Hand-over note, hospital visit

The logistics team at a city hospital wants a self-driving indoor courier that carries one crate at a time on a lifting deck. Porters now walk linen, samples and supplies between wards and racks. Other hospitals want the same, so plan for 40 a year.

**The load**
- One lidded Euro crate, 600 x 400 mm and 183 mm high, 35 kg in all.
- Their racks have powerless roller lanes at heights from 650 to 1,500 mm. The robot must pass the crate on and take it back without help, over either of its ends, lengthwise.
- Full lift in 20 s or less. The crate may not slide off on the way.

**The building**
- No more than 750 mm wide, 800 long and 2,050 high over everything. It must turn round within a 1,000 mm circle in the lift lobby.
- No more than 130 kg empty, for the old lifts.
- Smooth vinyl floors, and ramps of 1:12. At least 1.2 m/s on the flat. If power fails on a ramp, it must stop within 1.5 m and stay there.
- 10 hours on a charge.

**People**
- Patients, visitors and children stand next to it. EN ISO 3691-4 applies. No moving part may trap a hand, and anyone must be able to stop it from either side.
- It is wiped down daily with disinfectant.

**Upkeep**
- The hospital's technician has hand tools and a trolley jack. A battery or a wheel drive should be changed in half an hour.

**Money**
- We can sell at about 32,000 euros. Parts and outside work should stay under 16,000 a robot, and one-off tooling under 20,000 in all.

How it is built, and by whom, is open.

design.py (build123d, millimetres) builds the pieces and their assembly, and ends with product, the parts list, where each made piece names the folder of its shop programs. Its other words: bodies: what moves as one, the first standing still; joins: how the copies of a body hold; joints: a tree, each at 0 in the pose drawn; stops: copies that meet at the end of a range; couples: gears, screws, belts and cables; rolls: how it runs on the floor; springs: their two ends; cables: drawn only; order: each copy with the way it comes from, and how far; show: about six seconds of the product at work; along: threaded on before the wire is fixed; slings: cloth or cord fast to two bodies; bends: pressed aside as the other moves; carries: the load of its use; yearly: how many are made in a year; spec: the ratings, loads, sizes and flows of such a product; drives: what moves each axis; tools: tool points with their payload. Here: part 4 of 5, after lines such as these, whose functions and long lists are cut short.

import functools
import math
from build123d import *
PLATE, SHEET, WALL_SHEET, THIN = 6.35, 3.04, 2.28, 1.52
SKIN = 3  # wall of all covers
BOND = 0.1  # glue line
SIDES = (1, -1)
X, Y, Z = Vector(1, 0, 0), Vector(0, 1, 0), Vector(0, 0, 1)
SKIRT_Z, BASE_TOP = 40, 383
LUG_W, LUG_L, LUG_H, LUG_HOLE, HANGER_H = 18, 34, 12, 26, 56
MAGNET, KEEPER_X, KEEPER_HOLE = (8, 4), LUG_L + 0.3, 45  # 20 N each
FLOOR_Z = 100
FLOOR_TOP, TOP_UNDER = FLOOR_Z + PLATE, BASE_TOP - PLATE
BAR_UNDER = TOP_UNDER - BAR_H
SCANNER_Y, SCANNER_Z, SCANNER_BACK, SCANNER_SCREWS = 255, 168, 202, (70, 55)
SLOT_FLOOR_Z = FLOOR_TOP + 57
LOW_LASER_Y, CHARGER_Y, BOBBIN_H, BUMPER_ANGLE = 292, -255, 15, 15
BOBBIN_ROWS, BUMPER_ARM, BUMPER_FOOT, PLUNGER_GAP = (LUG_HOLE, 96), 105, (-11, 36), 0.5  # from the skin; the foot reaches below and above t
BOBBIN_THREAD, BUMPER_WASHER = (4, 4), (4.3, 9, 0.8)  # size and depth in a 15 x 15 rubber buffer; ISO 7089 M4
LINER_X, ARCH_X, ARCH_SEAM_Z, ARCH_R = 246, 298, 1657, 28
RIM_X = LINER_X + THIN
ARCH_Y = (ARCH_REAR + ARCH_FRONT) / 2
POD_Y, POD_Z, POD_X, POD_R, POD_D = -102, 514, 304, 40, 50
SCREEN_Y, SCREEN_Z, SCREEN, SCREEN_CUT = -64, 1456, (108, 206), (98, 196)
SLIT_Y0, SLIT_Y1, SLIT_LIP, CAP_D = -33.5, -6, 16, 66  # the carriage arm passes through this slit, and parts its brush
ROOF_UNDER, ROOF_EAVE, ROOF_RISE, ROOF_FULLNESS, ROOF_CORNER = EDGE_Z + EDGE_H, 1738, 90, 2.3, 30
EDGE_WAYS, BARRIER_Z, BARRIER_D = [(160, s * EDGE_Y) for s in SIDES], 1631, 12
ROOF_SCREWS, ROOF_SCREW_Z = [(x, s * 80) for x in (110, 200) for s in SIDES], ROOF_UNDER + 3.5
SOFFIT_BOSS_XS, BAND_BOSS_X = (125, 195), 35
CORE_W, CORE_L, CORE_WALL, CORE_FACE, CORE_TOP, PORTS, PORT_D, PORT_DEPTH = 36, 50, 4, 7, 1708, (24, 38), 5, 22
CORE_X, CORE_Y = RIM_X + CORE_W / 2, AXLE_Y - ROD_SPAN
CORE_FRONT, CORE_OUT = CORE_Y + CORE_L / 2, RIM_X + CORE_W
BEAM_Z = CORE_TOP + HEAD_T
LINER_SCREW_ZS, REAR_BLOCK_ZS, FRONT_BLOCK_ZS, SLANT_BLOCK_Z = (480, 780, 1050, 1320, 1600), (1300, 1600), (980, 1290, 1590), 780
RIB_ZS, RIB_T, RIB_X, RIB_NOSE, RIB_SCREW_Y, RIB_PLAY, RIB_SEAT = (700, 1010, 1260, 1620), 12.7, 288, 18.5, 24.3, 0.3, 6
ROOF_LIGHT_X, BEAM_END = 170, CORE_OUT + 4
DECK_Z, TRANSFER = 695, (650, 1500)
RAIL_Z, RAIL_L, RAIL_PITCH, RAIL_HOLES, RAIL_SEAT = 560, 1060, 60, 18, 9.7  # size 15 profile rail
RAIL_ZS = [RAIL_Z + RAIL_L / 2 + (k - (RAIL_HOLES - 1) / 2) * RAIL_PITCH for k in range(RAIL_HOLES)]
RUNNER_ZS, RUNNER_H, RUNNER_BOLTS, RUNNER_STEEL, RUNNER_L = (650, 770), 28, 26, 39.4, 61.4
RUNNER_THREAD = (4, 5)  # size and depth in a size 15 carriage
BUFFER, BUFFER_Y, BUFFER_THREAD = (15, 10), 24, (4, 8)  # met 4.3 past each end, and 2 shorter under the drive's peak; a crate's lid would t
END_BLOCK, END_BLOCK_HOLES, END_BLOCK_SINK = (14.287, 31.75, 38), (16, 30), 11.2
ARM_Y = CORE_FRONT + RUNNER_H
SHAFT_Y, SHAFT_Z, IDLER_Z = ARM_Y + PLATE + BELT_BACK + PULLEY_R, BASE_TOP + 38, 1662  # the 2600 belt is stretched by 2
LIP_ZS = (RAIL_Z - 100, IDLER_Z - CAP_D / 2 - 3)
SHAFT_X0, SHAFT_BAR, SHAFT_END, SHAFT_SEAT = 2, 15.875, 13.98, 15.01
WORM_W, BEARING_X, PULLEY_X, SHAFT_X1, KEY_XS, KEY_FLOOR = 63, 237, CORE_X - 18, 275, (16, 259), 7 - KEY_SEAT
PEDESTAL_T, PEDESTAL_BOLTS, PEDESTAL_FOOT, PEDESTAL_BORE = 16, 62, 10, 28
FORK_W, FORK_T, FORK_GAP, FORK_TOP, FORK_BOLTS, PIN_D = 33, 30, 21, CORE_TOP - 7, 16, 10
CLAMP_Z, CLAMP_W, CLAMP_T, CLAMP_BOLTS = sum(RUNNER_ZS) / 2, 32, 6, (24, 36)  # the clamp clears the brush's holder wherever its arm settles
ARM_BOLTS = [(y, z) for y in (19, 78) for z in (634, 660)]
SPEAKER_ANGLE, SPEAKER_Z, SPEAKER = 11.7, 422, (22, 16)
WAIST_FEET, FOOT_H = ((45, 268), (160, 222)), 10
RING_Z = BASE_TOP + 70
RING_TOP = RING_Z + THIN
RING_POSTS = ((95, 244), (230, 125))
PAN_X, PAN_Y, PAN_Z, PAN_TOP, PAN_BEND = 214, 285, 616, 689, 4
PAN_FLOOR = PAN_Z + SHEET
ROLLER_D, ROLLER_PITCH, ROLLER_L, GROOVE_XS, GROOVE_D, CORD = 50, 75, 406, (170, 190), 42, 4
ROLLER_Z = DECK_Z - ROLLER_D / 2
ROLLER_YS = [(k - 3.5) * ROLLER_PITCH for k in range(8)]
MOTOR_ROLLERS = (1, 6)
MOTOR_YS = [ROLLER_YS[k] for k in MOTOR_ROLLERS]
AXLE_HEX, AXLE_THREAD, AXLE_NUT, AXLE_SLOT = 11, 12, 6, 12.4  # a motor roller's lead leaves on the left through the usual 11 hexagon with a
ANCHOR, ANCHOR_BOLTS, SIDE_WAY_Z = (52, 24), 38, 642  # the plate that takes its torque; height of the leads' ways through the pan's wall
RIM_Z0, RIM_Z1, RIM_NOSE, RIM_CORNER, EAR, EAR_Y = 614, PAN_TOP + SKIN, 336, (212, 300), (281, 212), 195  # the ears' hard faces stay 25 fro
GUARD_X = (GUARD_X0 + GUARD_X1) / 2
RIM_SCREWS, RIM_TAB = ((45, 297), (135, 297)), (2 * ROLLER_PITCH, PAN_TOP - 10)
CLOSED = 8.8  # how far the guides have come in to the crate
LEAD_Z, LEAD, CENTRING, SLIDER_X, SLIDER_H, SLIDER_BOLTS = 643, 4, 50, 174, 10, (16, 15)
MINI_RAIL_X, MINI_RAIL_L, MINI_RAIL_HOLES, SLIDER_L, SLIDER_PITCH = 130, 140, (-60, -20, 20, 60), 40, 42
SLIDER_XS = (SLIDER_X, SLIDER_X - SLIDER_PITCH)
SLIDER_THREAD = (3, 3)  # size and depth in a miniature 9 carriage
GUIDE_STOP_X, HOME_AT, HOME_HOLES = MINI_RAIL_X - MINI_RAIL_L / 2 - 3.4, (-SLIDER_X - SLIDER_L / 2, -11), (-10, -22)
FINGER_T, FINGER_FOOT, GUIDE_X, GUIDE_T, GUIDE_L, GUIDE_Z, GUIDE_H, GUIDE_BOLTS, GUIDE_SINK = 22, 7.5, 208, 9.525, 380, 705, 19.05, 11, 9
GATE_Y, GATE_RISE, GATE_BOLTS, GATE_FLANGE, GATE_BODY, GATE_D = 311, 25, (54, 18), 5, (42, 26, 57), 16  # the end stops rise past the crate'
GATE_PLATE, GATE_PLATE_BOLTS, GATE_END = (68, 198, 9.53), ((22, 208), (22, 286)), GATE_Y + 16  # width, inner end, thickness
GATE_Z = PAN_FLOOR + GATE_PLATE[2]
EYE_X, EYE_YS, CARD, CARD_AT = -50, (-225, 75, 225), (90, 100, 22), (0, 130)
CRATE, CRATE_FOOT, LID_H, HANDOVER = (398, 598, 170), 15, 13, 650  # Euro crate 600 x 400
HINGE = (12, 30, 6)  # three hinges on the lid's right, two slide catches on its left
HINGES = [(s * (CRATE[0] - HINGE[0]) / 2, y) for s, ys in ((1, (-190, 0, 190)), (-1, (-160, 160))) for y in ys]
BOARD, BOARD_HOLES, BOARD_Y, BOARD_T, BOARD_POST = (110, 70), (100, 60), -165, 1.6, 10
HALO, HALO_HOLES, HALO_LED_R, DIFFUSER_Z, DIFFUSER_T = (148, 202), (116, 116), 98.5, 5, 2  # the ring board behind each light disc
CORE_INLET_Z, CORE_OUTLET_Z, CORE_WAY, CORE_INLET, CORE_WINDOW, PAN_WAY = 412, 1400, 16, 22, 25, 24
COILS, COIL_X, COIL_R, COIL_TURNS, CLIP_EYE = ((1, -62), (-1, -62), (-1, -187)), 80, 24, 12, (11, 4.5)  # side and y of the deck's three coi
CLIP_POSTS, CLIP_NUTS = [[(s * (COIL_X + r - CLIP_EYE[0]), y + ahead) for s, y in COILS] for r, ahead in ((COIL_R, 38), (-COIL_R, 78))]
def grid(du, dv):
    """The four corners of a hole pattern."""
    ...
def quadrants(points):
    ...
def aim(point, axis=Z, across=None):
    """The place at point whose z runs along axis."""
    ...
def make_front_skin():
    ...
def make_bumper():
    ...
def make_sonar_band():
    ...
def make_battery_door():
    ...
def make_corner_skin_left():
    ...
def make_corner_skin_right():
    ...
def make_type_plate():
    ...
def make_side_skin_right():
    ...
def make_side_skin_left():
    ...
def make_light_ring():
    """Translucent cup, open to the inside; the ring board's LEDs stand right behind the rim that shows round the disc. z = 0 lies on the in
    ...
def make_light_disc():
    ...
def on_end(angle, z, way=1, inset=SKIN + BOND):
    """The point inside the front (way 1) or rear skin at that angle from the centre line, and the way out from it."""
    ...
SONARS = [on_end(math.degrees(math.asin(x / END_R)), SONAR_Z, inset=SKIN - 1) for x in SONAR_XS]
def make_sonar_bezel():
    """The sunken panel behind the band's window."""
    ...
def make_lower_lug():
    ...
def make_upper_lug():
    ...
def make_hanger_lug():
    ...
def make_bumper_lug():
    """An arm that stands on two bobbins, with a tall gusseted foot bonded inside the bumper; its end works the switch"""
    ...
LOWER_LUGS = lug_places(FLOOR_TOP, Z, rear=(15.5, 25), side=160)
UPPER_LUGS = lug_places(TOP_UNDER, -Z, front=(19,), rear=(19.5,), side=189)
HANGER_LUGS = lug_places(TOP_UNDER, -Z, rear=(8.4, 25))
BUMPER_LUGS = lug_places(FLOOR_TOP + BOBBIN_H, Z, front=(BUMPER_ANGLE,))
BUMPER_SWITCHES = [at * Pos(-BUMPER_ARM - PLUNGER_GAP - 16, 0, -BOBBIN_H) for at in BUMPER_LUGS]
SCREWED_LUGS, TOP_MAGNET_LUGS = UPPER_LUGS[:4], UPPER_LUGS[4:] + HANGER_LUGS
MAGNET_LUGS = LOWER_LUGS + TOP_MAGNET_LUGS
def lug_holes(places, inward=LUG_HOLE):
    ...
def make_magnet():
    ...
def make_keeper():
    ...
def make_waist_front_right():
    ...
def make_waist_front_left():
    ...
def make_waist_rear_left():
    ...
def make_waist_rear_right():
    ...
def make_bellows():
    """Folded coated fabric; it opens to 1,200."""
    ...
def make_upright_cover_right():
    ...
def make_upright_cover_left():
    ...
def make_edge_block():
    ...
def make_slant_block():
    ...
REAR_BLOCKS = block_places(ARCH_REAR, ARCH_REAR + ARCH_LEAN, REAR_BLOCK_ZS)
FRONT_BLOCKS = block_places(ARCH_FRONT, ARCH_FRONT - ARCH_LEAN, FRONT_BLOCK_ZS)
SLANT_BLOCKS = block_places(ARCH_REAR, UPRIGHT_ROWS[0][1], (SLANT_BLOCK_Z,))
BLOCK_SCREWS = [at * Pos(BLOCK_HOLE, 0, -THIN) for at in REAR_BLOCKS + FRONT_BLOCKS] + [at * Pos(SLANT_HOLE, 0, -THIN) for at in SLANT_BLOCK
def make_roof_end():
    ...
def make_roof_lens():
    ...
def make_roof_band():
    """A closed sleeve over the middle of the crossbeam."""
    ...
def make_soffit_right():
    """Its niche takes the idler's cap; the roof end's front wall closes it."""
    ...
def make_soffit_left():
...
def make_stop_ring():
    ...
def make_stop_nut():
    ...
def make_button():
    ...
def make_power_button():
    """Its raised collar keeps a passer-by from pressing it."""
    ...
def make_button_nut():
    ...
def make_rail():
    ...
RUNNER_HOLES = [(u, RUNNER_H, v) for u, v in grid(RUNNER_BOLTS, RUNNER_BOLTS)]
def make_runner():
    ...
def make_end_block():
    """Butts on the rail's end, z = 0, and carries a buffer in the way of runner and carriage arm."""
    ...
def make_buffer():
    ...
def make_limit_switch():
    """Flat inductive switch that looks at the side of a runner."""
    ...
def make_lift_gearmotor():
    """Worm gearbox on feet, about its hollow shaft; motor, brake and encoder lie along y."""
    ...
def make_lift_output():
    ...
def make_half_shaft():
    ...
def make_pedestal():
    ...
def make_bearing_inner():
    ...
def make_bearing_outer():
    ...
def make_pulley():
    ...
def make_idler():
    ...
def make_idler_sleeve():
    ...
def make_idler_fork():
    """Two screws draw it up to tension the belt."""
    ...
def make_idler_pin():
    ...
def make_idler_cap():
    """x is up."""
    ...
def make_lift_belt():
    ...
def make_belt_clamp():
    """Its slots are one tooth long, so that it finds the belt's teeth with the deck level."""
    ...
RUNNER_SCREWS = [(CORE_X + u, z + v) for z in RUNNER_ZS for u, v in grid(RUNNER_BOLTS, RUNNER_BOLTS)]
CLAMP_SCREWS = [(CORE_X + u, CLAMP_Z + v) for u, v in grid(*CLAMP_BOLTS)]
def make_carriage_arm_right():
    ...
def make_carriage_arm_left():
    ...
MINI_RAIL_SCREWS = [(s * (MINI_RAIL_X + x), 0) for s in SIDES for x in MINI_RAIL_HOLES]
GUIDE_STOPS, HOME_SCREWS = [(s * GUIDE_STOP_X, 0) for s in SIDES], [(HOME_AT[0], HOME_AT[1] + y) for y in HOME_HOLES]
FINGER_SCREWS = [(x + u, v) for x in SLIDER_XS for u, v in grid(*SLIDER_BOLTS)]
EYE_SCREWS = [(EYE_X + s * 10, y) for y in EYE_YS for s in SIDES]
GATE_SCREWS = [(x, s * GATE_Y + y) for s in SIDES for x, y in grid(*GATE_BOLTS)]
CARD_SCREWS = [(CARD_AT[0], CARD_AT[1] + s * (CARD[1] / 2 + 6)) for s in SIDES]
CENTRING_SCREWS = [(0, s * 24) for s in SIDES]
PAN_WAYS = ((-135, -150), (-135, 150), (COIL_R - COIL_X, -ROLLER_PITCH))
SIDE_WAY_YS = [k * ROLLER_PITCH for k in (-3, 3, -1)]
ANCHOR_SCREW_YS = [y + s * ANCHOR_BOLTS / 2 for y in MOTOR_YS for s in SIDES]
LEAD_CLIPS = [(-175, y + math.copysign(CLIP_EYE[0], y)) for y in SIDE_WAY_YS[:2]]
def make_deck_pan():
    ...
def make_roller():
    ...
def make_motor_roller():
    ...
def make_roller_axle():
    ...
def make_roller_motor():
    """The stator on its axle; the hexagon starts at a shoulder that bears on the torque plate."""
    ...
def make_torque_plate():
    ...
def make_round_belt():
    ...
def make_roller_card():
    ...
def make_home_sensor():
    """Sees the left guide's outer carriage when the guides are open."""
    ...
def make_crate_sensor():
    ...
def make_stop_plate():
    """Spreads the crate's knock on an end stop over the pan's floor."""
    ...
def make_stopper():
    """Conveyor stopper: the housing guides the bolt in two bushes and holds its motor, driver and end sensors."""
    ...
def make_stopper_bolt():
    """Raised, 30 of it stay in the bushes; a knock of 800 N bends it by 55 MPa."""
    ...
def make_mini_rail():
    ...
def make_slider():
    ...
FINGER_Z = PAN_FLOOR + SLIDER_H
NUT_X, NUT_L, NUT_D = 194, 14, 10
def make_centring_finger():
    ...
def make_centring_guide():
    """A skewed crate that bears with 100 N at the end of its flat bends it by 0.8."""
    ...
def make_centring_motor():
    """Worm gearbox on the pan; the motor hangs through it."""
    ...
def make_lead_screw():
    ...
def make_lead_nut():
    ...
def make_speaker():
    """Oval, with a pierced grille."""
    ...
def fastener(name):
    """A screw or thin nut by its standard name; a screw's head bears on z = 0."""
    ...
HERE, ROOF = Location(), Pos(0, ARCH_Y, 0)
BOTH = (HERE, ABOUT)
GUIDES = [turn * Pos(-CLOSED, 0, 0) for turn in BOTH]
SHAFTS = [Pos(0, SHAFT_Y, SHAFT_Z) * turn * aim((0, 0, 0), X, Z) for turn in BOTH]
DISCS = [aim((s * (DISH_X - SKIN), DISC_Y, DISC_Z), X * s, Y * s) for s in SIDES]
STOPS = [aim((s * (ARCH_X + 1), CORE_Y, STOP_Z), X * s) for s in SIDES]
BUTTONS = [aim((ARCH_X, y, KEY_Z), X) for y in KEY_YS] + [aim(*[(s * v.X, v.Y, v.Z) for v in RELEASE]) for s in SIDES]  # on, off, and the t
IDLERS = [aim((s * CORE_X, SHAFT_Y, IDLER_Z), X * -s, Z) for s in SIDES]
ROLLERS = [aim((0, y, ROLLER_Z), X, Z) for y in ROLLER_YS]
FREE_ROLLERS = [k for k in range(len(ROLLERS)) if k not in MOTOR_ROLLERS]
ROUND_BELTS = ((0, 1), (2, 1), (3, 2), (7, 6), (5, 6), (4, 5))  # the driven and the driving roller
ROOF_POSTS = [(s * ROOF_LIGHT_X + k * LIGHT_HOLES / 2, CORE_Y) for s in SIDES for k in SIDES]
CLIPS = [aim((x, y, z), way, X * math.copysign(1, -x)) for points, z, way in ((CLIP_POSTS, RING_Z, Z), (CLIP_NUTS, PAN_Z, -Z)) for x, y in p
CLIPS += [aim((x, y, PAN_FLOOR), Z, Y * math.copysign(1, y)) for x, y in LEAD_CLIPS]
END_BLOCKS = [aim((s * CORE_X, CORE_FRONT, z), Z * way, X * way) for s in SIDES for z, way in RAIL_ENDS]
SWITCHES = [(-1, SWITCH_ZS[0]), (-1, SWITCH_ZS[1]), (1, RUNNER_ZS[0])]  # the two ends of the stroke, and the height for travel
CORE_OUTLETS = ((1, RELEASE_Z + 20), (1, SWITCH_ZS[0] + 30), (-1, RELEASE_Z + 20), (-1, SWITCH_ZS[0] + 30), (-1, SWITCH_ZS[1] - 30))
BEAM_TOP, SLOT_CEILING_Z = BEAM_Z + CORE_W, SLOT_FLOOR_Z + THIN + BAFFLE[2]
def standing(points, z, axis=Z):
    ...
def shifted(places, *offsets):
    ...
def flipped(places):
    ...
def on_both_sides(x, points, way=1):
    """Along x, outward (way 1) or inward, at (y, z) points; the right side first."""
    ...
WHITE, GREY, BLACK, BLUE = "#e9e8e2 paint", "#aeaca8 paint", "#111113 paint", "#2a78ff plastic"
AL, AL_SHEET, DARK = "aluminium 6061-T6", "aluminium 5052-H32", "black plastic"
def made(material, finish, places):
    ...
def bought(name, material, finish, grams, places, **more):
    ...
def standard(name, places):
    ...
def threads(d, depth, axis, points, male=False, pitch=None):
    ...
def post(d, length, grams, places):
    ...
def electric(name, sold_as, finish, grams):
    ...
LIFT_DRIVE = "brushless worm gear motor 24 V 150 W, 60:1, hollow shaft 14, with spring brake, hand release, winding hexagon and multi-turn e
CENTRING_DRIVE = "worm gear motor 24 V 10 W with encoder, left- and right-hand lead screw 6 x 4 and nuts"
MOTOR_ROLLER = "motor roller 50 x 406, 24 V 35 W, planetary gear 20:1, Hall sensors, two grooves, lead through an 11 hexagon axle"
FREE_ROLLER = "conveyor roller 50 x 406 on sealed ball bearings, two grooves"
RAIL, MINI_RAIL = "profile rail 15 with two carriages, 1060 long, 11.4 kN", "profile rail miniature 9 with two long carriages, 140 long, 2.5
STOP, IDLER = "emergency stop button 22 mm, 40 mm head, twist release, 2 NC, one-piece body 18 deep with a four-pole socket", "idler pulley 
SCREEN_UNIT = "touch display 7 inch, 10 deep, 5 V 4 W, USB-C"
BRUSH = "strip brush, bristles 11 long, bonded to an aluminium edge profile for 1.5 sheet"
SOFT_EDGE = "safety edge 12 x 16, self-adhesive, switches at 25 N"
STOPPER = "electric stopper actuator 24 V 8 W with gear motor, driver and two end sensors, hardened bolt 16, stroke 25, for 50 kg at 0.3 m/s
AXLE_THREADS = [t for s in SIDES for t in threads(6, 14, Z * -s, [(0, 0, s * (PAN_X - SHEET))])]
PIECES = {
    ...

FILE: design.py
    "Scanner screw": standard("ISO4762 M5x10", [aim((x, SCANNER_BACK - WALL_SHEET, z), -Y) for x, z in SCANNER_HOLES]),
    "Slot post": post(5, SLOT_FLOOR_Z - FLOOR_TOP, 24, standing(SLOT_POSTS, FLOOR_TOP)),
    "Slot plate": made(AL_SHEET, BLACK, [Pos(0, 0, SLOT_FLOOR_Z), Pos(0, 0, SLOT_CEILING_Z)]),
    "Slot baffle": made(AL, BLACK, BAFFLES),
    "Slot screw": standard("ISO4762 M5x55", standing(SLOT_POSTS, SLOT_CEILING_Z + THIN)),
    "Low laser": bought("laser scanner 24 V 4 W, 4 m", "PC", DARK, 250, [aim((0, LOW_LASER_Y, FLOOR_Z), -Z, Y)]),
    "Charge contacts": bought("docking contact block, two poles, 30 V 25 A", "PA6", DARK, 220, [aim((0, CHARGER_Y, FLOOR_Z), -Z, Y)]),
    "Underside screw": standard("ISO4762 M4x8", standing(UNDER_SCREWS, FLOOR_Z - 2, -Z)),

    "Bumper mount": bought("rubber buffer 15 x 15, 40 Shore A, M4 stud and M4 hole", "rubber", "black rubber", 7, standing(BOBBINS, FLOOR_TOP),
                           threads=threads(4, 6, -Z, [(0, 0, 0)], True) + threads(*BOBBIN_THREAD, -Z, [(0, 0, BOBBIN_H)])),
    "Bumper washer": standard("ISO7089 M4", shifted(BUMPER_LUGS, *[(-row, 0, LUG_H) for row in BOBBIN_ROWS])),
    "Bumper screw": standard("ISO4762 M4x16", shifted(BUMPER_LUGS, *[(-row, 0, LUG_H + BUMPER_WASHER[2]) for row in BOBBIN_ROWS])),
    "Bumper switch": bought("plunger limit switch 24 V 2 A, 2 NC, trips at 1.5, travel 8", "PA6", DARK, 15, BUMPER_SWITCHES),
    "Bumper switch screw": standard("ISO4762 M3x30", shifted(BUMPER_SWITCHES, (0, 9, 25), (0, -9, 25))),
    "Bumper": made("ABS", WHITE, [HERE]),
    "Front skin": made("ABS", WHITE, [HERE]),
    "Sonar band": made("ABS", WHITE, [ABOUT]),
    "Sonar bezel": made("ABS", WHITE, [ABOUT]),
    "Sonar": bought("ultrasonic sensor 22 mm, 12 V, 5 m", "ABS", DARK, 12, [ABOUT * aim(*spot) for spot in SONARS]),
    "Battery door": made("ABS", WHITE, [ABOUT]),
    "Corner skin right": made("ABS", WHITE, [ABOUT]),
    "Corner skin left": made("ABS", WHITE, [ABOUT]),
    "Type plate": bought("blank type plate 45 x 86, self-adhesive", "PET", WHITE, 2.5, [ABOUT]),
    "Side skin right": made("ABS", GREY, [HERE]),
    "Side skin left": made("ABS", GREY, [HERE]),
    "Light ring": made("PETG", BLUE, DISCS),
    "Light disc": made("PETG", "#c6c4c0 paint", shifted(DISCS, (0, 0, 7))),
    "Ring board": made("FR4", "white plastic", shifted(DISCS, (0, 0, -BOARD_T))),
    "Light board": made("FR4", "white plastic", standing([(s * ROOF_LIGHT_X, CORE_Y) for s in SIDES], BEAM_TOP + BOARD_POST)),
    "Light screw": standard("TAPPING 2.2x6.5", flipped(shifted(DISCS, *level(grid(*HALO_HOLES), -BOARD_T)))),
    "Lower lug": made("ABS", DARK, LOWER_LUGS),
    "Upper lug": made("ABS", DARK, UPPER_LUGS),
    "Hanger lug": made("ABS", DARK, HANGER_LUGS),
    "Bumper lug": made("ABS", DARK, BUMPER_LUGS),
    "Skin screw": standard("TAPPING 3.9x16", standing(lug_holes(SCREWED_LUGS), BASE_TOP)),
    "Magnet": bought("neodymium disc magnet 8 x 4, N45", "steel", "nickel", 1.5, shifted(MAGNET_LUGS, (-KEEPER_X, 0, LUG_H / 2))),
    "Keeper": bought("steel angle bracket 17 x 14 x 16", "steel", "zinc steel", 7, shifted(MAGNET_LUGS, (-KEEPER_X, 0, 0))),
    "Keeper screw": standard("ISO7380 M4x8", shifted(MAGNET_LUGS, (-KEEPER_HOLE, 0, 2))),
    "Core right": made("aluminium 6063-T6", "aluminium", [Pos(CORE_X, CORE_Y, BASE_TOP)]),
    "Core left": made("aluminium 6063-T6", "aluminium", [Pos(-CORE_X, CORE_Y, BASE_TOP)]),
    "Core screw": standard("ISO4762 M6x50", standing(CORE_PORTS, BAR_UNDER, -Z)),
    "Head plate": made(AL, "aluminium", standing([(s * CORE_X, CORE_Y) for s in SIDES], CORE_TOP)),
    "Crossbeam": made("aluminium 6063-T6", "aluminium", [aim((0, CORE_Y, BEAM_Z + CORE_W / 2), X, Z)]),
    "Core grommet": bought("rubber grommet for a 16 hole", "rubber", "black rubber", 0.8,
                           [aim((s * CORE_OUT, CORE_Y, z), X * -s) for s, z in CORE_OUTLETS]
                           + [Pos(s * CORE_X, CORE_Y, z) for z in (BEAM_Z, BEAM_TOP - CORE_WALL) for s in SIDES]),
    "Inlet grommet": bought("rubber grommet for a 22 hole", "rubber", "black rubber", 1, on_both_sides(RIM_X, [(CORE_Y, CORE_INLET_Z)])),
    "Crossbeam screw": standard("ISO4762 M6x65", standing(CORE_PORTS, BEAM_TOP)),
    "Rail": bought(RAIL, "bearing steel", "ground steel", 1540, standing([(s * CORE_X, CORE_FRONT) for s in SIDES], RAIL_Z)),
    "Runner": bought(RAIL, "bearing steel", "ground steel", 180, [Pos(s * CORE_X, CORE_FRONT, z) for s in SIDES for z in RUNNER_ZS], threads=threads(*RUNNER_THREAD, -Y, RUNNER_HOLES)),
    "Rail screw": standard("ISO4762 M4x16", [aim((s * CORE_X, CORE_FRONT + RAIL_SEAT, z), Y) for s in SIDES for z in RAIL_ZS]),
    "End block": made(AL, "aluminium", END_BLOCKS),
    "End block screw": standard("ISO10642 M5x40", [aim((s * CORE_X, CORE_FRONT + END_BLOCK[1], z), Y) for s in SIDES for z in END_SCREW_ZS]),
    "Buffer": bought("rubber buffer 15 x 10, 85 Shore A, M4 stud", "rubber", "black rubber", 5, flipped(shifted(END_BLOCKS, (0, BUFFER_Y, 0))), threads=threads(4, 6, -Z, [(0, 0, 0)], True)),
    "Limit switch": bought("flat inductive safety sensor 24 V, two outputs", "PA6", "orange plastic", 12, [aim((s * CORE_OUT + (s > 0) * 6, CORE_Y, z), -X, Z) for s, z in SWITCHES]),
    "Limit switch screw": standard("ISO7380 M3x10", [aim((s * (CORE_OUT + 6), y, z), X * s) for s, z in SWITCHES for y in SWITCH_SCREW_YS]),
    "Side laser": bought("laser scanner 24 V 3 W, 4 m, 50 across", "PC", DARK, 130, on_both_sides(CORE_OUT, [(POD_Y, POD_Z)])),
    "Side laser screw": standard("ISO7380 M4x8", on_both_sides(CORE_OUT + 4, POD_SCREWS)),
    "Lift gearmotor": bought(LIFT_DRIVE, "aluminium", "dark grey paint", 3100, [Pos(0, SHAFT_Y, SHAFT_Z)]),
    "Lift output": bought(LIFT_DRIVE, "steel", "steel", 170, SHAFTS[:1]),
    "Lift motor screw": standard("ISO4762 M6x12", standing(WORM_SCREWS, BASE_TOP + 6)),
    "Half shaft": made("steel C45", "blackened steel", SHAFTS),
    "Pedestal": made(AL, "aluminium", [aim((s * PEDESTAL_X, SHAFT_Y, SHAFT_Z), X * s, Y * s) for s in SIDES]),
    "Pedestal screw": standard("ISO4762 M6x16", standing(PEDESTAL_SCREWS, BASE_TOP + PEDESTAL_FOOT)),
    "Bearing inner": standard("BEARING 6002", shifted(SHAFTS, (0, 0, BEARING_X))),
    "Bearing outer": standard("BEARING 6002", shifted(SHAFTS, (0, 0, BEARING_X))),
    "Pulley": bought("timing pulley HTD 5M, 24 teeth, 15 mm belt, bore 14, keyway", "aluminium", "aluminium", 60, shifted(SHAFTS, (0, 0, CORE_X)), threads=threads(4, 8, Y, [(0, 7, PULLEY_X + 4 - CORE_X)])),
    "Pulley set screw": standard("ISO4026 M4x8", [at * aim((0, SHAFT_END / 2 + 8, PULLEY_X + 4), Y) for at in SHAFTS]),
    "Idler fork": made(AL, "aluminium", [aim((s * CORE_X, SHAFT_Y + FORK_T / 2, IDLER_Z), -Y, X) for s in SIDES]),
    "Idler": bought(IDLER, "aluminium", "aluminium", 65, IDLERS),
    "Idler sleeve": bought(IDLER, "bearing steel", "steel", 16, IDLERS),
    "Idler pin": made("stainless steel 303", "stainless steel", shifted(IDLERS, (0, 0, -FORK_W / 2))),
    "Idler cap": made(AL_SHEET, "aluminium", shifted(IDLERS, (0, 0, FORK_W / 2))),
    "Idler cap screw": standard("ISO7380 M5x12", shifted(IDLERS, (0, 0, FORK_W / 2 + SHEET))),
    "Tension screw": standard("ISO4762 M6x30", standing([(x, SHAFT_Y + y) for x, y in grid(2 * CORE_X, FORK_BOLTS)], BEAM_Z)),
    "Tension nut": standard("ISO4035 M6", standing([(x, SHAFT_Y + y) for x, y in grid(2 * CORE_X, FORK_BOLTS)], CORE_TOP, -Z)),
    "Lift belt": bought("timing belt HTD 5M, 15 wide, steel cords, endless, 2600 long", "rubber", "black rubber", 160, standing([(s * CORE_X, SHAFT_Y) for s in SIDES], SHAFT_Z), flexible=True),
    "Belt clamp": bought("toothed clamp plate for HTD 5M belt, 15 wide, slotted", "aluminium", "aluminium", 22, [aim((s * CORE_X, ARM_Y + PLATE, CLAMP_Z), Y, X) for s in SIDES]),
    "Belt clamp screw": standard("ISO4762 M4x12", [aim((s * x, ARM_Y + PLATE + CLAMP_T, z), Y) for s in SIDES for x, z in CLAMP_SCREWS]),
    "Carriage arm right": made("mild steel S235", "zinc steel", [HERE]),
    "Carriage arm left": made("mild steel S235", "zinc steel", [HERE]),
    "Runner screw": standard("ISO4762 M4x10", [aim((s * x, ARM_Y + PLATE, z), Y) for s in SIDES for x, z in RUNNER_SCREWS]),
    "Deck pan": made(AL_SHEET, BLACK, [Pos(0, 0, PAN_Z)]),
    "Pan nut": standard("CLINCH M4", standing(CARD_SCREWS + CLIP_NUTS, PAN_FLOOR) + standing(quadrants(RIM_SCREWS) + CENTRING_SCREWS + LEAD_CLIPS, PAN_Z, -Z)),
    "Pan grommet": bought("rubber grommet for a 24 hole", "rubber", "black rubber", 1.3, standing(PAN_WAYS, PAN_Z)),
    "Side grommet": bought("rubber grommet for a 16 hole in 3 sheet", "rubber", "black rubber", 0.7, [aim((-PAN_X, y, SIDE_WAY_Z), X) for y in SIDE_WAY_YS]),
    "Cable clip": bought("P-clip for a cable of 5 to 6 mm", "PA6", DARK, 0.6, CLIPS),
    "Cable clip screw": standard("ISO7380 M4x8", shifted(CLIPS, (0, 0, 1.5))),
    "Arm screw": standard("ISO7380 M6x10", on_both_sides(PAN_X - SHEET, ARM_BOLTS, -1)),
    "Roller": bought(FREE_ROLLER, "steel", "zinc steel", 700, [ROLLERS[k] for k in FREE_ROLLERS]),
    "Roller axle": bought(FREE_ROLLER, "steel", "steel", 370, [ROLLERS[k] for k in FREE_ROLLERS], threads=AXLE_THREADS),
    "Motor roller": bought(MOTOR_ROLLER, "steel", "zinc steel", 750, [ROLLERS[k] for k in MOTOR_ROLLERS]),
    "Roller motor": bought(MOTOR_ROLLER, "steel", "steel", 1000, [ROLLERS[k] for k in MOTOR_ROLLERS],
                           threads=AXLE_THREADS[:1] + threads(AXLE_THREAD, AXLE_NUT + SHEET, Z, [(0, 0, -PAN_X - AXLE_NUT)], True, 1)),
    "Torque plate": made("mild steel S235", "zinc steel", [ROLLERS[k] * Pos(0, 0, SHEET - PAN_X) for k in MOTOR_ROLLERS]),
    "Torque plate screw": standard("ISO7380 M5x8", [aim((-PAN_X, y, ROLLER_Z), -X) for y in ANCHOR_SCREW_YS]),
    "Roller nut": standard("ISO4035 M12x1", [aim((-PAN_X, y, ROLLER_Z), -X, Y) for y in MOTOR_YS]),
    "Roller screw": standard("ISO7380 M6x12", [aim((s * PAN_X, y, ROLLER_Z), X * s) for s in SIDES for y in ROLLER_YS if s > 0 or y not in MOTOR_YS]),
    "Round belt": bought("round drive belt 4 mm, endless, 266 long", "rubber", "green rubber", 4, [aim((GROOVE_XS[min(pair) % 2], sum(ROLLER_YS[k] for k in pair) / 2, ROLLER_Z), X, Y) for pair in ROUND_BELTS]),
    "Roller card": bought("conveyor control card 24 V 8 A with CANopen and a separate logic supply: two roller drivers, one DC motor driver with encoder input, two stopper ports, four inputs",
                          "PC", "grey plastic", 240, standing([CARD_AT], PAN_Z, -Z)),
    "Roller card screw": standard("ISO7380 M4x8", standing(CARD_SCREWS, PAN_Z - 2, -Z)),
    "Crate sensor": bought("diffuse photoelectric sensor 24 V", "ABS", "blue plastic", 12, standing([(EYE_X, y) for y in EYE_YS], PAN_FLOOR)),
    "Crate sensor screw": standard("ISO4762 M3x20", standing(EYE_SCREWS, PAN_FLOOR + 17)),
    "Stop plate": made(AL, "aluminium", [Pos(0, 0, PAN_FLOOR) * turn for turn in BOTH]),
    "Stop plate screw": standard("ISO7380 M5x12", standing(quadrants(GATE_PLATE_BOLTS), PAN_Z, -Z)),
    "Stopper": bought(STOPPER, "aluminium", "aluminium", 260, [turn * Pos(0, GATE_Y, GATE_Z) for turn in BOTH]),
    "Stopper bolt": bought(STOPPER, "steel", "blackened steel", 95, standing([(0, s * GATE_Y) for s in SIDES], GATE_Z)),
    "Stopper screw": standard("ISO4762 M5x12", standing(GATE_SCREWS, GATE_Z + GATE_FLANGE)),
    "Guide stop": post(3, SLIDER_H - 1, 2, standing(GUIDE_STOPS, PAN_FLOOR)),
    "Home sensor": bought("inductive sensor 8 x 8, 24 V", "PA6", "orange plastic", 6, standing([HOME_AT], PAN_FLOOR)),
    "Home sensor screw": standard("ISO4762 M3x12", standing(HOME_SCREWS, PAN_FLOOR + 8)),
    "Centring screw": standard("ISO4762 M4x8", standing(CENTRING_SCREWS, PAN_FLOOR + 2)),
    "Mini rail": bought(MINI_RAIL, "bearing steel", "ground steel", 53, standing([(s * MINI_RAIL_X, 0) for s in SIDES], PAN_FLOOR)),
    "Slider": bought(MINI_RAIL, "bearing steel", "ground steel", 26, standing([(s * (x - CLOSED), 0) for s in SIDES for x in SLIDER_XS], PAN_FLOOR), threads=threads(*SLIDER_THREAD, -Z, level(grid(*SLIDER_BOLTS), SLIDER_H))),
    "Mini rail screw": standard("ISO4762 M3x6", standing(MINI_RAIL_SCREWS, PAN_FLOOR + 3)),
    "Centring motor": bought(CENTRING_DRIVE, "zinc", "zinc steel", 170, [Pos(0, 0, PAN_FLOOR)]),
    "Lead screw": bought(CENTRING_DRIVE, "stainless steel", "stainless steel", 90, [aim((0, 0, LEAD_Z), X)]),
    "Lead nut": bought(CENTRING_DRIVE, "bronze", "bronze", 6, on_both_sides(NUT_X - CLOSED, [(0, LEAD_Z)])),
    "Centring finger": made(AL, BLACK, [turn * aim((SLIDER_X, FINGER_T / 2, FINGER_Z), -Y, X) for turn in GUIDES]),
    "Finger screw": standard("ISO4762 M3x10", shifted(GUIDES, *level(FINGER_SCREWS, FINGER_Z + FINGER_FOOT))),
    "Centring guide": made(AL, BLACK, [turn * Pos(GUIDE_X, 0, GUIDE_Z) * Rot(0, 0, -90) for turn in GUIDES]),
    "Guide screw": standard("ISO10642 M4x16", on_both_sides(GUIDE_X - CLOSED, [(s * GUIDE_BOLTS / 2, GUIDE_Z + GUIDE_H / 2) for s in SIDES], -1)),
    "Deck surround a": made("PETG", BLACK, BOTH),
    "Deck surround b": made("PETG", BLACK, BOTH),
    "Rim edge": bought(f"{SOFT_EDGE}, 800 long, with a plug block at each end", "rubber EPDM", "black rubber", 65, [Pos(0, 0, RIM_Z0) * turn for turn in BOTH]),
    "Ear edge a": bought(f"{SOFT_EDGE}, 165 long, bent right-hand", "rubber EPDM", "black rubber", 12, BOTH),
    "Ear edge b": bought(f"{SOFT_EDGE}, 165 long, bent left-hand", "rubber EPDM", "black rubber", 12, BOTH),
    "Guard edge": bought("miniature safety edge 14 x 8, 200 long, self-adhesive", "rubber EPDM", "black rubber", 10, shifted(BOTH, *[(s * GUARD_X, 0, 0) for s in SIDES])),
    "Surround screw": standard("ISO4762 M4x10", standing(quadrants(RIM_SCREWS), PAN_FLOOR + 5)),
    "Surround tab screw": standard("TAPPING 3.9x16", on_both_sides(PAN_X - SHEET, [(s * RIM_TAB[0], RIM_TAB[1]) for s in SIDES], -1)),
    "Lift drive": electric("Lift drive", "brushless motor driver 24 V 10 A, 20 A peak, with brake output, two limit inputs, safe torque off, safe direction and safely limited speed", DARK, 260),
    "Converter": electric("Converter", "DC-DC converter 24 V to 24 V 100 W, fused", "aluminium", 300),
    "Logic controller": electric("Logic controller", "programmable controller 24 V 5 W with Ethernet, two CANopen ports and 16 outputs", "dark grey plastic", 250),
    "Safety relay": electric("Safety relay", "configurable safety relay 24 V, ten two-channel inputs, two of them for 8k2 edges, eight safe outputs with delay", "yellow plastic", 220),
    "Ethernet switch": electric("Ethernet switch", "Ethernet switch 24 V 2 W, five ports, two of them powered", "blue plastic", 120),
    "Contactor": electric("Contactor", "DC contactor 24 V 40 A", "grey plastic", 240),
    "Deck switch": electric("Deck switch", "electronic fuse 24 V 8 A with a switching input", "green plastic", 60),
    "Module screw": standard("ISO4762 M4x8", standing(MODULE_SCREWS, BASE_TOP + 2)),
    "Board post": post(3, BOARD_POST, 2, standing(BOARD_POSTS, BASE_TOP) + standing(ROOF_POSTS, BEAM_TOP)),
    "Interface board": made("FR4", "green plastic", [Pos(0, BOARD_Y, BASE_TOP + BOARD_POST)]),
    "Board screw": standard("ISO4762 M3x6", standing(BOARD_POSTS, BASE_TOP + BOARD_POST + BOARD_T) + standing(ROOF_POSTS, BEAM_TOP + BOARD_POST + BOARD_T)),
    "Waist front right": made("PETG", WHITE, [HERE]),
    "Waist front left": made("PETG", WHITE, [HERE]),
    "Waist rear right": made("PETG", WHITE, [ABOUT]),
    "Waist rear left": made("PETG", WHITE, [ABOUT]),
    "Waist screw": standard("ISO7380 M4x16", standing(quadrants(WAIST_FEET), BASE_TOP + FOOT_H)),
    "Speaker": bought("oval speaker 44 x 32, 8 ohm 3 W, with grille", "ABS", "#6f675c paint", 25, [aim(p, out, Z.cross(out)) for p, out in (on_end(s * SPEAKER_ANGLE, SPEAKER_Z, inset=1) for s in SIDES)]),
    "Ring post": post(4, RING_Z - BASE_TOP, 22, standing(quadrants(RING_POSTS) + CLIP_POSTS, BASE_TOP)),
    "Bellows ring": made(AL_SHEET, BLACK, [Pos(0, 0, RING_Z)]),
    "Ring screw": standard("ISO7380 M4x10", [Pos(x, y, RING_TOP + THIN * (y == RING_POSTS[1][1])) for x, y in quadrants(RING_POSTS)]),
    "Bellows": bought("lift-table bellows 416 x 556, 105 to 1200 high, coated fabric", "fabric", "black fabric", 900, [Pos(0, 0, RING_TOP)]),
    "Rear liner": made(AL_SHEET, GREY, [Pos(LINER_X, 0, 0), Pos(-RIM_X, 0, 0)]),
    "Front liner right": made(AL_SHEET, GREY, [Pos(LINER_X, 0, 0)]),
    "Front liner left": made(AL_SHEET, GREY, [Pos(-LINER_X, 0, 0)]),
    "Slit lip": bought(BRUSH, "aluminium", BLACK, 200, [Pos(LINER_X, SLIT_Y1, LIP_ZS[0]), aim((-LINER_X, SLIT_Y1, LIP_ZS[1]), -Z, -X)]),
    "Slit brush": bought(BRUSH, "PA6", DARK, 15, [Pos(LINER_X, SLIT_Y1, 0), Pos(-RIM_X, SLIT_Y1, 0)], flexible=True),
    "Rib": made(AL, "aluminium", [aim((0, 0, z), Z * s, X * s) for s in SIDES for z in RIB_ZS]),
    "Rib screw": standard("ISO4762 M4x10", on_both_sides(CORE_OUT + RIB_SEAT, RIB_SCREWS)),
    "Front liner screw": standard("ISO7380 M4x8", on_both_sides(LINER_X, [(RIB_SCREW_Y, z) for z in RIB_ZS], -1)),
    "Light barrier": bought("through-beam photoelectric sensor M12, 24 V, sender and receiver", "stainless steel", DARK, 14, on_both_sides(LINER_X, [(CORE_Y, BARRIER_Z)], -1),
                            threads=threads(BARRIER_D, 16, -Z, [(0, 0, 0)], True, 1)),
    "Liner screw": standard("ISO7380 M4x6", on_both_sides(LINER_X, [(CORE_Y, z) for z in LINER_SCREW_ZS], -1)),
    "Upright cover right": made("ABS", GREY, [HERE]),
    "Upright cover left": made("ABS", GREY, [HERE]),
    "Edge block": made("ABS", DARK, REAR_BLOCKS + FRONT_BLOCKS),
    "Slant block": made("ABS", DARK, SLANT_BLOCKS),
    "Cover screw": standard("TAPPING 3.9x16", flipped(BLOCK_SCREWS)),
    "Screen": bought(SCREEN_UNIT, "PC", DARK, 280, [aim((ARCH_X + BOND, SCREEN_Y, SCREEN_Z), X, Y)]),
    "Screen glass": bought(SCREEN_UNIT, "PC", "#7f96ff plastic", 40, [aim((ARCH_X + BOND + 1.5, SCREEN_Y, SCREEN_Z), X, Y)]),
    "Stop ring": bought("yellow legend ring 62 for a 22 mm button", "PC", "#e0b030 plastic", 3, shifted(STOPS, (0, 0, -1))),
    "Stop body": bought(STOP, "PA6", DARK, 30, STOPS, threads=threads(22, 13, -Z, [(0, 0, 0)], True, 1.5)),
    "Stop head": bought(STOP, "PA6", "#b8281c plastic", 14, STOPS),
    "Stop nut": bought(STOP, "PA6", "grey plastic", 4, shifted(STOPS, (0, 0, -7 - SKIN)), threads=threads(22, 6, Z, [(0, 0, 0)], False, 1.5)),
    "Power button": bought("shrouded push button 16 mm, momentary, 9 deep with a potted side lead, 30 V 0.1 A", "PA6", DARK, 6, BUTTONS[:2], threads=threads(16, 7, -Z, [(0, 0, 0)], True, 1)),
    "Button": bought("panel push button 16 mm, momentary, 9 deep with a potted side lead, 24 V 0.1 A", "stainless steel", "stainless steel", 10, BUTTONS[2:], threads=threads(16, 7, -Z, [(0, 0, 0)], True, 1)),
    "Button nut": bought("ring nut M16 x 1", "brass", "nickel", 3, shifted(BUTTONS, (0, 0, -3 - SKIN)), threads=threads(16, 3, Z, [(0, 0, 0)], False, 1)),
    "Roof band": made("ABS", WHITE, [ROOF]),
    "Roof end": made("ABS", GREY, [ROOF * turn for turn in BOTH]),
    "Roof lens": made("PETG", BLUE, [ROOF * turn for turn in BOTH]),
    "Soffit right": made("ABS", GREY, [ROOF]),
    "Soffit left": made("ABS", GREY, [ROOF]),
    "Soffit screw": standard("ISO7380 M4x8", standing([(s * x, CORE_Y) for x in (BAND_BOSS_X, *SOFFIT_BOSS_XS) for s in SIDES], BEAM_Z - 4, -Z)),
    "Roof screw": standard("TAPPING 3.9x16", standing([(s * x, ARCH_Y + y) for s in SIDES for x, y in ROOF_SCREWS], ROOF_SCREW_Z, -Z)),
    "Safety edge": bought("miniature safety edge 14 x 8, 430 long, self-adhesive, 8k2", "rubber EPDM", "#aeaca8 plastic", 20, standing([(0, ARCH_Y + y) for x, y in EDGE_WAYS], ROOF_UNDER)),
    "Crate": bought("Euro crate 600 x 400 x 170 with hinged lid", "PP", "#85888a plastic", 1800, [Pos(0, 0, DECK_Z)], prop=True),
    "Crate lid": bought("Euro crate 600 x 400 x 170 with hinged lid", "PP", "#a2a5a8 plastic", 700, [Pos(0, 0, DECK_Z + CRATE[2])], prop=True),
    "Crate hinge": bought("Euro crate 600 x 400 x 170 with hinged lid", "PP", DARK, 2, standing(HINGES, DECK_Z + CRATE[2] + LID_H - HINGE[2]), prop=True),
}


def placed(name, piece=None):
    entry, places = PIECES[name]
    return [at * (piece or fastener(entry["bought"])) for at in places]


if __name__ == "__main__":
    assembly = Compound(children=[
        *placed("Floor plate", make_floor_plate()),  # Floor plate
        *placed("Wall right", make_wall_right()),  # Wall right
        *placed("Wall left", make_wall_left()),  # Wall left
        *placed("Clinch nut", make_clinch_nut()),  # Clinch nut
        *placed("Wall foot screw"),  # Wall foot screw
        *placed("Wall head screw"),  # Wall head screw
        *placed("Ledge", make_ledge()),  # Ledge
        *placed("Ledge screw"),  # Ledge screw
        *placed("Load bar", make_load_bar()),  # Load bar
        *placed("Bar screw"),  # Bar screw
        *placed("Adapter plate", make_adapter_plate()),  # Adapter plate
        *placed("Plate screw"),  # Plate screw
        *placed("Dowel", make_dowel()),  # Dowel
        *placed("Diamond pin", make_diamond_pin()),  # Diamond pin
        *placed("Grommet", make_grommet()),  # Grommet
        *placed("Hatch grommet", make_hatch_grommet()),  # Hatch grommet
        *placed("Wall grommet", make_wall_grommet()),  # Wall grommet
        *placed("Caster plate", make_caster_plate()),  # Caster plate
        *placed("Caster fork", make_caster_fork()),  # Caster fork
        *placed("Caster axle", make_caster_axle()),  # Caster axle
        *placed("Caster spring", make_caster_spring()),  # Caster spring
        *placed("Caster wheel", make_caster_wheel()),  # Caster wheel
        *placed("Caster screw"),  # Caster screw
        *placed("Guide rod", make_guide_rod()),  # Guide rod
        *placed("Rod foot", make_rod_foot()),  # Rod foot
        *placed("Spring yoke", make_spring_yoke()),  # Spring yoke
        *placed("Yoke screw"),  # Yoke screw
        *placed("Rod washer", make_rod_washer()),  # Rod washer
        *placed("Rod foot screw"),  # Rod foot screw
        *placed("Rod head screw"),  # Rod head screw
        *placed("Rebound washer", make_rebound_washer()),  # Rebound washer
        *placed("Suspension spring", make_suspension_spring()),  # Suspension spring
        *placed("Drive carrier", make_drive_carrier()),  # Drive carrier
        *placed("Guide bush", make_guide_bush()),  # Guide bush
        *placed("Wheel gearmotor", make_wheel_gearmotor()),  # Wheel gearmotor
        *placed("Wheel shaft", make_wheel_shaft()),  # Wheel shaft
        *placed("Gearmotor screw"),  # Gearmotor screw
        *placed("Key", make_key()),  # Key
        *placed("Wheel hub", make_wheel_hub()),  # Wheel hub
        *placed("Tyre", make_tyre()),  # Tyre

        *placed("Hub washer", make_hub_washer()),  # Hub washer
        *placed("Hub screw"),  # Hub screw
        *placed("Battery", make_battery()),  # Battery
        *placed("Battery clamp", make_battery_clamp()),  # Battery clamp
        *placed("Battery screw"),  # Battery screw
        *placed("Isolator", make_isolator()),  # Isolator
        *placed("Isolator knob", make_isolator_knob()),  # Isolator knob
        *placed("Isolator nut", make_clinch_nut()),  # Isolator nut
        *placed("Isolator screw"),  # Isolator screw
        *placed("Base controller", make_base_controller()),  # Base controller
        *placed("Scanner bracket", make_scanner_bracket()),  # Scanner bracket
        *placed("Controller screw"),  # Controller screw
        *placed("Safety laser", make_safety_laser()),  # Safety laser
        *placed("Safety laser hood", make_safety_laser_hood()),  # Safety laser hood
        *placed("Scanner screw"),  # Scanner screw
        *placed("Slot post", make_slot_post()),  # Slot post
        *placed("Slot plate", make_slot_plate()),  # Slot plate
        *placed("Slot baffle", make_slot_baffle()),  # Slot baffle
        *placed("Slot screw"),  # Slot screw
        *placed("Low laser", make_low_laser()),  # Low laser
        *placed("Charge contacts", make_charge_contacts()),  # Charge contacts
        *placed("Underside screw"),  # Underside screw
        *placed("Bumper mount", make_bumper_mount()),  # Bumper mount
        *placed("Bumper washer", make_bumper_washer()),  # Bumper washer
        *placed("Bumper screw"),  # Bumper screw
        *placed("Bumper switch", make_bumper_switch()),  # Bumper switch
        *placed("Bumper switch screw"),  # Bumper switch screw
        *placed("Bumper", make_bumper()),  # Bumper
        *placed("Front skin", make_front_skin()),  # Front skin
        *placed("Sonar band", make_sonar_band()),  # Sonar band
        *placed("Sonar bezel", make_sonar_bezel()),  # Sonar bezel
        *placed("Sonar", make_sonar()),  # Sonar
        *placed("Battery door", make_battery_door()),  # Battery door
        *placed("Corner skin right", make_corner_skin_right()),  # Corner skin right
        *placed("Corner skin left", make_corner_skin_left()),  # Corner skin left
        *placed("Type plate", make_type_plate()),  # Type plate
        *placed("Side skin right", make_side_skin_right()),  # Side skin right
        *placed("Side skin left", make_side_skin_left()),  # Side skin left
        *placed("Light ring", make_light_ring()),  # Light ring
        *placed("Light disc", make_light_disc()),  # Light disc
        *placed("Ring board", make_ring_board()),  # Ring board
        *placed("Light board", make_light_board()),  # Light board
        *placed("Light screw"),  # Light screw
        *placed("Lower lug", make_lower_lug()),  # Lower lug
        *placed("Upper lug", make_upper_lug()),  # Upper lug
        *placed("Hanger lug", make_hanger_lug()),  # Hanger lug
        *placed("Bumper lug", make_bumper_lug()),  # Bumper lug
        *placed("Skin screw"),  # Skin screw
        *placed("Magnet", make_magnet()),  # Magnet
        *placed("Keeper", make_keeper()),  # Keeper
        *placed("Keeper screw"),  # Keeper screw
        *placed("Core right", make_core_right()),  # Core right
        *placed("Core left", make_core_left()),  # Core left
        *placed("Core screw"),  # Core screw
        *placed("Head plate", make_head_plate()),  # Head plate
        *placed("Crossbeam", make_crossbeam()),  # Crossbeam
        *placed("Core grommet", make_core_grommet()),  # Core grommet
        *placed("Inlet grommet", make_inlet_grommet()),  # Inlet grommet
        *placed("Crossbeam screw"),  # Crossbeam screw
        *placed("Rail", make_rail()),  # Rail
        *placed("Runner", make_runner()),  # Runner
        *placed("Rail screw"),  # Rail screw
        *placed("End block", make_end_block()),  # End block
        *placed("End block screw"),  # End block screw
        *placed("Buffer", make_buffer()),  # Buffer
        *placed("Limit switch", make_limit_switch()),  # Limit switch
        *placed("Limit switch screw"),  # Limit switch screw
        *placed("Side laser", make_side_laser()),  # Side laser
        *placed("Side laser screw"),  # Side laser screw
        *placed("Lift gearmotor", make_lift_gearmotor()),  # Lift gearmotor
        *placed("Lift output", make_lift_output()),  # Lift output
        *placed("Lift motor screw"),  # Lift motor screw
        *placed("Half shaft", make_half_shaft()),  # Half shaft
        *placed("Pedestal", make_pedestal()),  # Pedestal
        *placed("Pedestal screw"),  # Pedestal screw
        *placed("Bearing inner", make_bearing_inner()),  # Bearing inner
        *placed("Bearing outer", make_bearing_outer()),  # Bearing outer
        *placed("Pulley", make_pulley()),  # Pulley
        *placed("Pulley set screw"),  # Pulley set screw
        *placed("Idler fork", make_idler_fork()),  # Idler fork
        *placed("Idler", make_idler()),  # Idler
        *placed("Idler sleeve", make_idler_sleeve()),  # Idler sleeve
        *placed("Idler pin", make_idler_pin()),  # Idler pin
        *placed("Idler cap", make_idler_cap()),  # Idler cap
        *placed("Idler cap screw"),  # Idler cap screw
        *placed("Tension screw"),  # Tension screw
        *placed("Tension nut"),  # Tension nut
        *placed("Lift belt", make_lift_belt()),  # Lift belt
        *placed("Belt clamp", make_belt_clamp()),  # Belt clamp
        *placed("Belt clamp screw"),  # Belt clamp screw
        *placed("Carriage arm right", make_carriage_arm_right()),  # Carriage arm right
        *placed("Carriage arm left", make_carriage_arm_left()),  # Carriage arm left
        *placed("Runner screw"),  # Runner screw
        *placed("Deck pan", make_deck_pan()),  # Deck pan
        *placed("Pan nut", make_pan_nut()),  # Pan nut
        *placed("Pan grommet", make_pan_grommet()),  # Pan grommet
        *placed("Side grommet", make_side_grommet()),  # Side grommet
        *placed("Cable clip", make_cable_clip()),  # Cable clip
        *placed("Cable clip screw"),  # Cable clip screw
        *placed("Arm screw"),  # Arm screw
        *placed("Roller", make_roller()),  # Roller
        *placed("Roller axle", make_roller_axle()),  # Roller axle
        *placed("Motor roller", make_motor_roller()),  # Motor roller
        *placed("Roller motor", make_roller_motor()),  # Roller motor
        *placed("Torque plate", make_torque_plate()),  # Torque plate
        *placed("Torque plate screw"),  # Torque plate screw
        *placed("Roller nut"),  # Roller nut
        *placed("Roller screw"),  # Roller screw
        *placed("Round belt", make_round_belt()),  # Round belt
        *placed("Roller card", make_roller_card()),  # Roller card
        *placed("Roller card screw"),  # Roller card screw
        *placed("Crate sensor", make_crate_sensor()),  # Crate sensor
        *placed("Crate sensor screw"),  # Crate sensor screw
        *placed("Stop plate", make_stop_plate()),  # Stop plate
        *placed("Stop plate screw"),  # Stop plate screw
        *placed("Stopper", make_stopper()),  # Stopper
        *placed("Stopper bolt", make_stopper_bolt()),  # Stopper bolt
        *placed("Stopper screw"),  # Stopper screw
        *placed("Guide stop", make_guide_stop()),  # Guide stop
        *placed("Home sensor", make_home_sensor()),  # Home sensor
        *placed("Home sensor screw"),  # Home sensor screw
        *placed("Centring screw"),  # Centring screw
        *placed("Mini rail", make_mini_rail()),  # Mini rail
        *placed("Slider", make_slider()),  # Slider
        *placed("Mini rail screw"),  # Mini rail screw
        *placed("Centring motor", make_centring_motor()),  # Centring motor
        *placed("Lead screw", make_lead_screw()),  # Lead screw
        *placed("Lead nut", make_lead_nut()),  # Lead nut
        *placed("Centring finger", make_centring_finger()),  # Centring finger
        *placed("Finger screw"),  # Finger screw
        *placed("Centring guide", make_centring_guide()),  # Centring guide
        *placed("Guide screw"),  # Guide screw
        *placed("Deck surround a", make_deck_surround_a()),  # Deck surround a
        *placed("Deck surround b", make_deck_surround_b()),  # Deck surround b
        *placed("Rim edge", make_rim_edge()),  # Rim edge
        *placed("Ear edge a", make_ear_edge_a()),  # Ear edge a
        *placed("Ear edge b", make_ear_edge_b()),  # Ear edge b
        *placed("Guard edge", make_guard_edge()),  # Guard edge
        *placed("Surround screw"),  # Surround screw
        *placed("Surround tab screw"),  # Surround tab screw
        *placed("Lift drive", make_lift_drive()),  # Lift drive
        *placed("Converter", make_converter()),  # Converter
        *placed("Logic controller", make_logic_controller()),  # Logic controller
        *placed("Safety relay", make_safety_relay()),  # Safety relay
        *placed("Ethernet switch", make_ethernet_switch()),  # Ethernet switch
        *placed("Contactor", make_contactor()),  # Contactor
        *placed("Deck switch", make_deck_switch()),  # Deck switch
        *placed("Module screw"),  # Module screw
        *placed("Board post", make_board_post()),  # Board post
        *placed("Interface board", make_interface_board()),  # Interface board
        *placed("Board screw"),  # Board screw
        *placed("Waist front right", make_waist_front_right()),  # Waist front right
        *placed("Waist front left", make_waist_front_left()),  # Waist front left
        *placed("Waist rear right", make_waist_rear_right()),  # Waist rear right
        *placed("Waist rear left", make_waist_rear_left()),  # Waist rear left
        *placed("Waist screw"),  # Waist screw
        *placed("Speaker", make_speaker()),  # Speaker
        *placed("Ring post", make_ring_post()),  # Ring post
        *placed("Bellows ring", make_bellows_ring()),  # Bellows ring
        *placed("Ring screw"),  # Ring screw
        *placed("Bellows", make_bellows()),  # Bellows
        *placed("Rear liner", make_rear_liner()),  # Rear liner
        *placed("Front liner right", make_front_liner_right()),  # Front liner right
        *placed("Front liner left", make_front_liner_left()),  # Front liner left
        *placed("Slit lip", make_slit_lip()),  # Slit lip
        *placed("Slit brush", make_slit_brush()),  # Slit brush
        *placed("Rib", make_rib()),  # Rib
        *placed("Rib screw"),  # Rib screw
        *placed("Front liner screw"),  # Front liner screw
        *placed("Light barrier", make_light_barrier()),  # Light barrier
        *placed("Liner screw"),  # Liner screw
        *placed("Upright cover right", make_upright_cover_right()),  # Upright cover right
        *placed("Upright cover left", make_upright_cover_left()),  # Upright cover left
        *placed("Edge block", make_edge_block()),  # Edge block
        *placed("Slant block", make_slant_block()),  # Slant block
        *placed("Cover screw"),  # Cover screw
        *placed("Screen", make_screen()),  # Screen
        *placed("Screen glass", make_screen_glass()),  # Screen glass
        *placed("Stop ring", make_stop_ring()),  # Stop ring
        *placed("Stop body", make_stop_body()),  # Stop body
        *placed("Stop head", make_stop_head()),  # Stop head
        *placed("Stop nut", make_stop_nut()),  # Stop nut
        *placed("Power button", make_power_button()),  # Power button
        *placed("Button", make_button()),  # Button
        *placed("Button nut", make_button_nut()),  # Button nut
        *placed("Roof band", make_roof_band()),  # Roof band
        *placed("Roof end", make_roof_end()),  # Roof end
        *placed("Roof lens", make_roof_lens()),  # Roof lens
        *placed("Soffit right", make_soffit_right()),  # Soffit right
        *placed("Soffit left", make_soffit_left()),  # Soffit left
        *placed("Soffit screw"),  # Soffit screw
        *placed("Roof screw"),  # Roof screw
        *placed("Safety edge", make_safety_edge()),  # Safety edge
        *placed("Crate", make_crate()),  # Crate
        *placed("Crate lid", make_crate_lid()),  # Crate lid
        *placed("Crate hinge", make_crate_hinge()),  # Crate hinge
    ])


# ---------------------------------------------------------------- how it moves, is wired and goes together


def each(name, *numbers):
    """Names of copies: those numbered, or all."""
    return [f"{name}-{n}" for n in numbers or range(1, len(PIECES[name][1]) + 1)]


def every(*names):
    return [copy for name in names for copy in each(name)]


def on_side(s, *names):
    return [copy for name in names for copy, at in zip(each(name), PIECES[name][1]) if at.position.X * s > 0]


def put(copies, way=Z, travel=60):
    return {"put": each(copies) if isinstance(copies, str) else copies, "from": list(way), "travel": travel}


def lead(copies, *path):
    return {"put": copies, "path": [list(move) for move in path]}


def group(name, first, *steps):
    return {"group": name, "steps": [{"put": first}, *steps]}


def joint(name, kind, on, at, axis, span=None, **more):
    """Each joint moves the body of its own name."""
    return {"name": name, "type": kind, "on": on, "moves": name, "at": list(at), "axis": list(axis), **({"range": list(span)} if span else {}), **more}


def cable(d, *points, body="frame"):
    return {"d": d, "finish": "black rubber", "through": [[p[0], list(p[1])] if len(list(p)) == 2 else [body, list(p)] for p in points]}


HANDS = ((1, 1, "right"), (2, -1, "left"))
ROLLER_COPIES = {k: copy for kind, ks in (("Roller", FREE_ROLLERS), ("Motor roller", MOTOR_ROLLERS)) for k, copy in zip(ks, each(kind))}
ROLLER_JOINTS = {k: f"roller {k + 1}" for k in FREE_ROLLERS} | dict(zip(MOTOR_ROLLERS, ("rear zone", "front zone")))
# What is bonded to each cover, and the way that the cover comes off
BONDED = {
    "Bumper": (each("Bumper lug"), Y), "Front skin": (each("Upper lug", 1, 2), Y),
    "Battery door": (each("Lower lug", 1, 2) + each("Hanger lug", 1, 2), -Y),
    "Corner skin right": (["Lower lug-3", "Hanger lug-3"], -Y), "Corner skin left": (["Lower lug-4", "Hanger lug-4"], -Y),
    "Sonar band": (each("Upper lug", 3, 4) + each("Sonar bezel"), -Y),
    **{f"Side skin {hand}": ([f"Light ring-{n}", *each("Lower lug", 3 + 2 * n, 4 + 2 * n), *each("Upper lug", 3 + 2 * n, 4 + 2 * n)], X * s) for n, s, hand in HANDS},
    **{f"Upright cover {hand}": (on_side(s, "Edge block", "Slant block"), X * s) for n, s, hand in HANDS},
}
MAGNETS = dict(zip(each("Lower lug") + each("Upper lug")[len(SCREWED_LUGS):] + each("Hanger lug"), zip(each("Magnet"), MAGNET_LUGS)))

bodies = {"frame": [], "lift": every("Runner", "Runner screw", "Carriage arm right", "Carriage arm left", "Belt clamp", "Belt clamp screw", "Deck pan", "Arm screw", "Roller axle", "Roller motor", "Roller screw",
                                     "Round belt", "Roller card", "Roller card screw", "Crate sensor", "Crate sensor screw", "Stopper", "Stopper screw", "Mini rail", "Mini rail screw",
                                     "Centring motor", "Centring screw", "Deck surround a", "Deck surround b", "Surround screw", "Surround tab screw", "Pan nut", "Pan grommet",
                                     "Stop plate", "Stop plate screw", "Guide stop", "Home sensor", "Home sensor screw", "Torque plate", "Torque plate screw", "Roller nut", "Side grommet",
                                     "Rim edge", "Ear edge a", "Ear edge b", "Guard edge") + each("Cable clip")[len(COILS):] + each("Cable clip screw")[len(COILS):],
          "lift shaft": every("Lift output", "Half shaft", "Bearing inner", "Pulley", "Pulley set screw") + each("Key", 3, 4, 5, 6),
          "lead screw": each("Lead screw"), "crate": every("Crate", "Crate lid", "Crate hinge"), **{ROLLER_JOINTS[k]: [copy] for k, copy in ROLLER_COPIES.items()}}
joints = [joint("lift", "slide", "frame", (CORE_X, ARM_Y, CLAMP_Z), Z, [z - DECK_Z for z in TRANSFER]), joint("lift shaft", "hinge", "frame", (0, SHAFT_Y, SHAFT_Z), -X),
          joint("lead screw", "hinge", "lift", (0, 0, LEAD_Z), X),
          joint("crate", "slide", "lift", (0, 0, DECK_Z), Y, (0, HANDOVER), loose=True),
          *[joint(name, "hinge", "lift", (0, ROLLER_YS[k], ROLLER_Z), -X) for k, name in ROLLER_JOINTS.items()]]
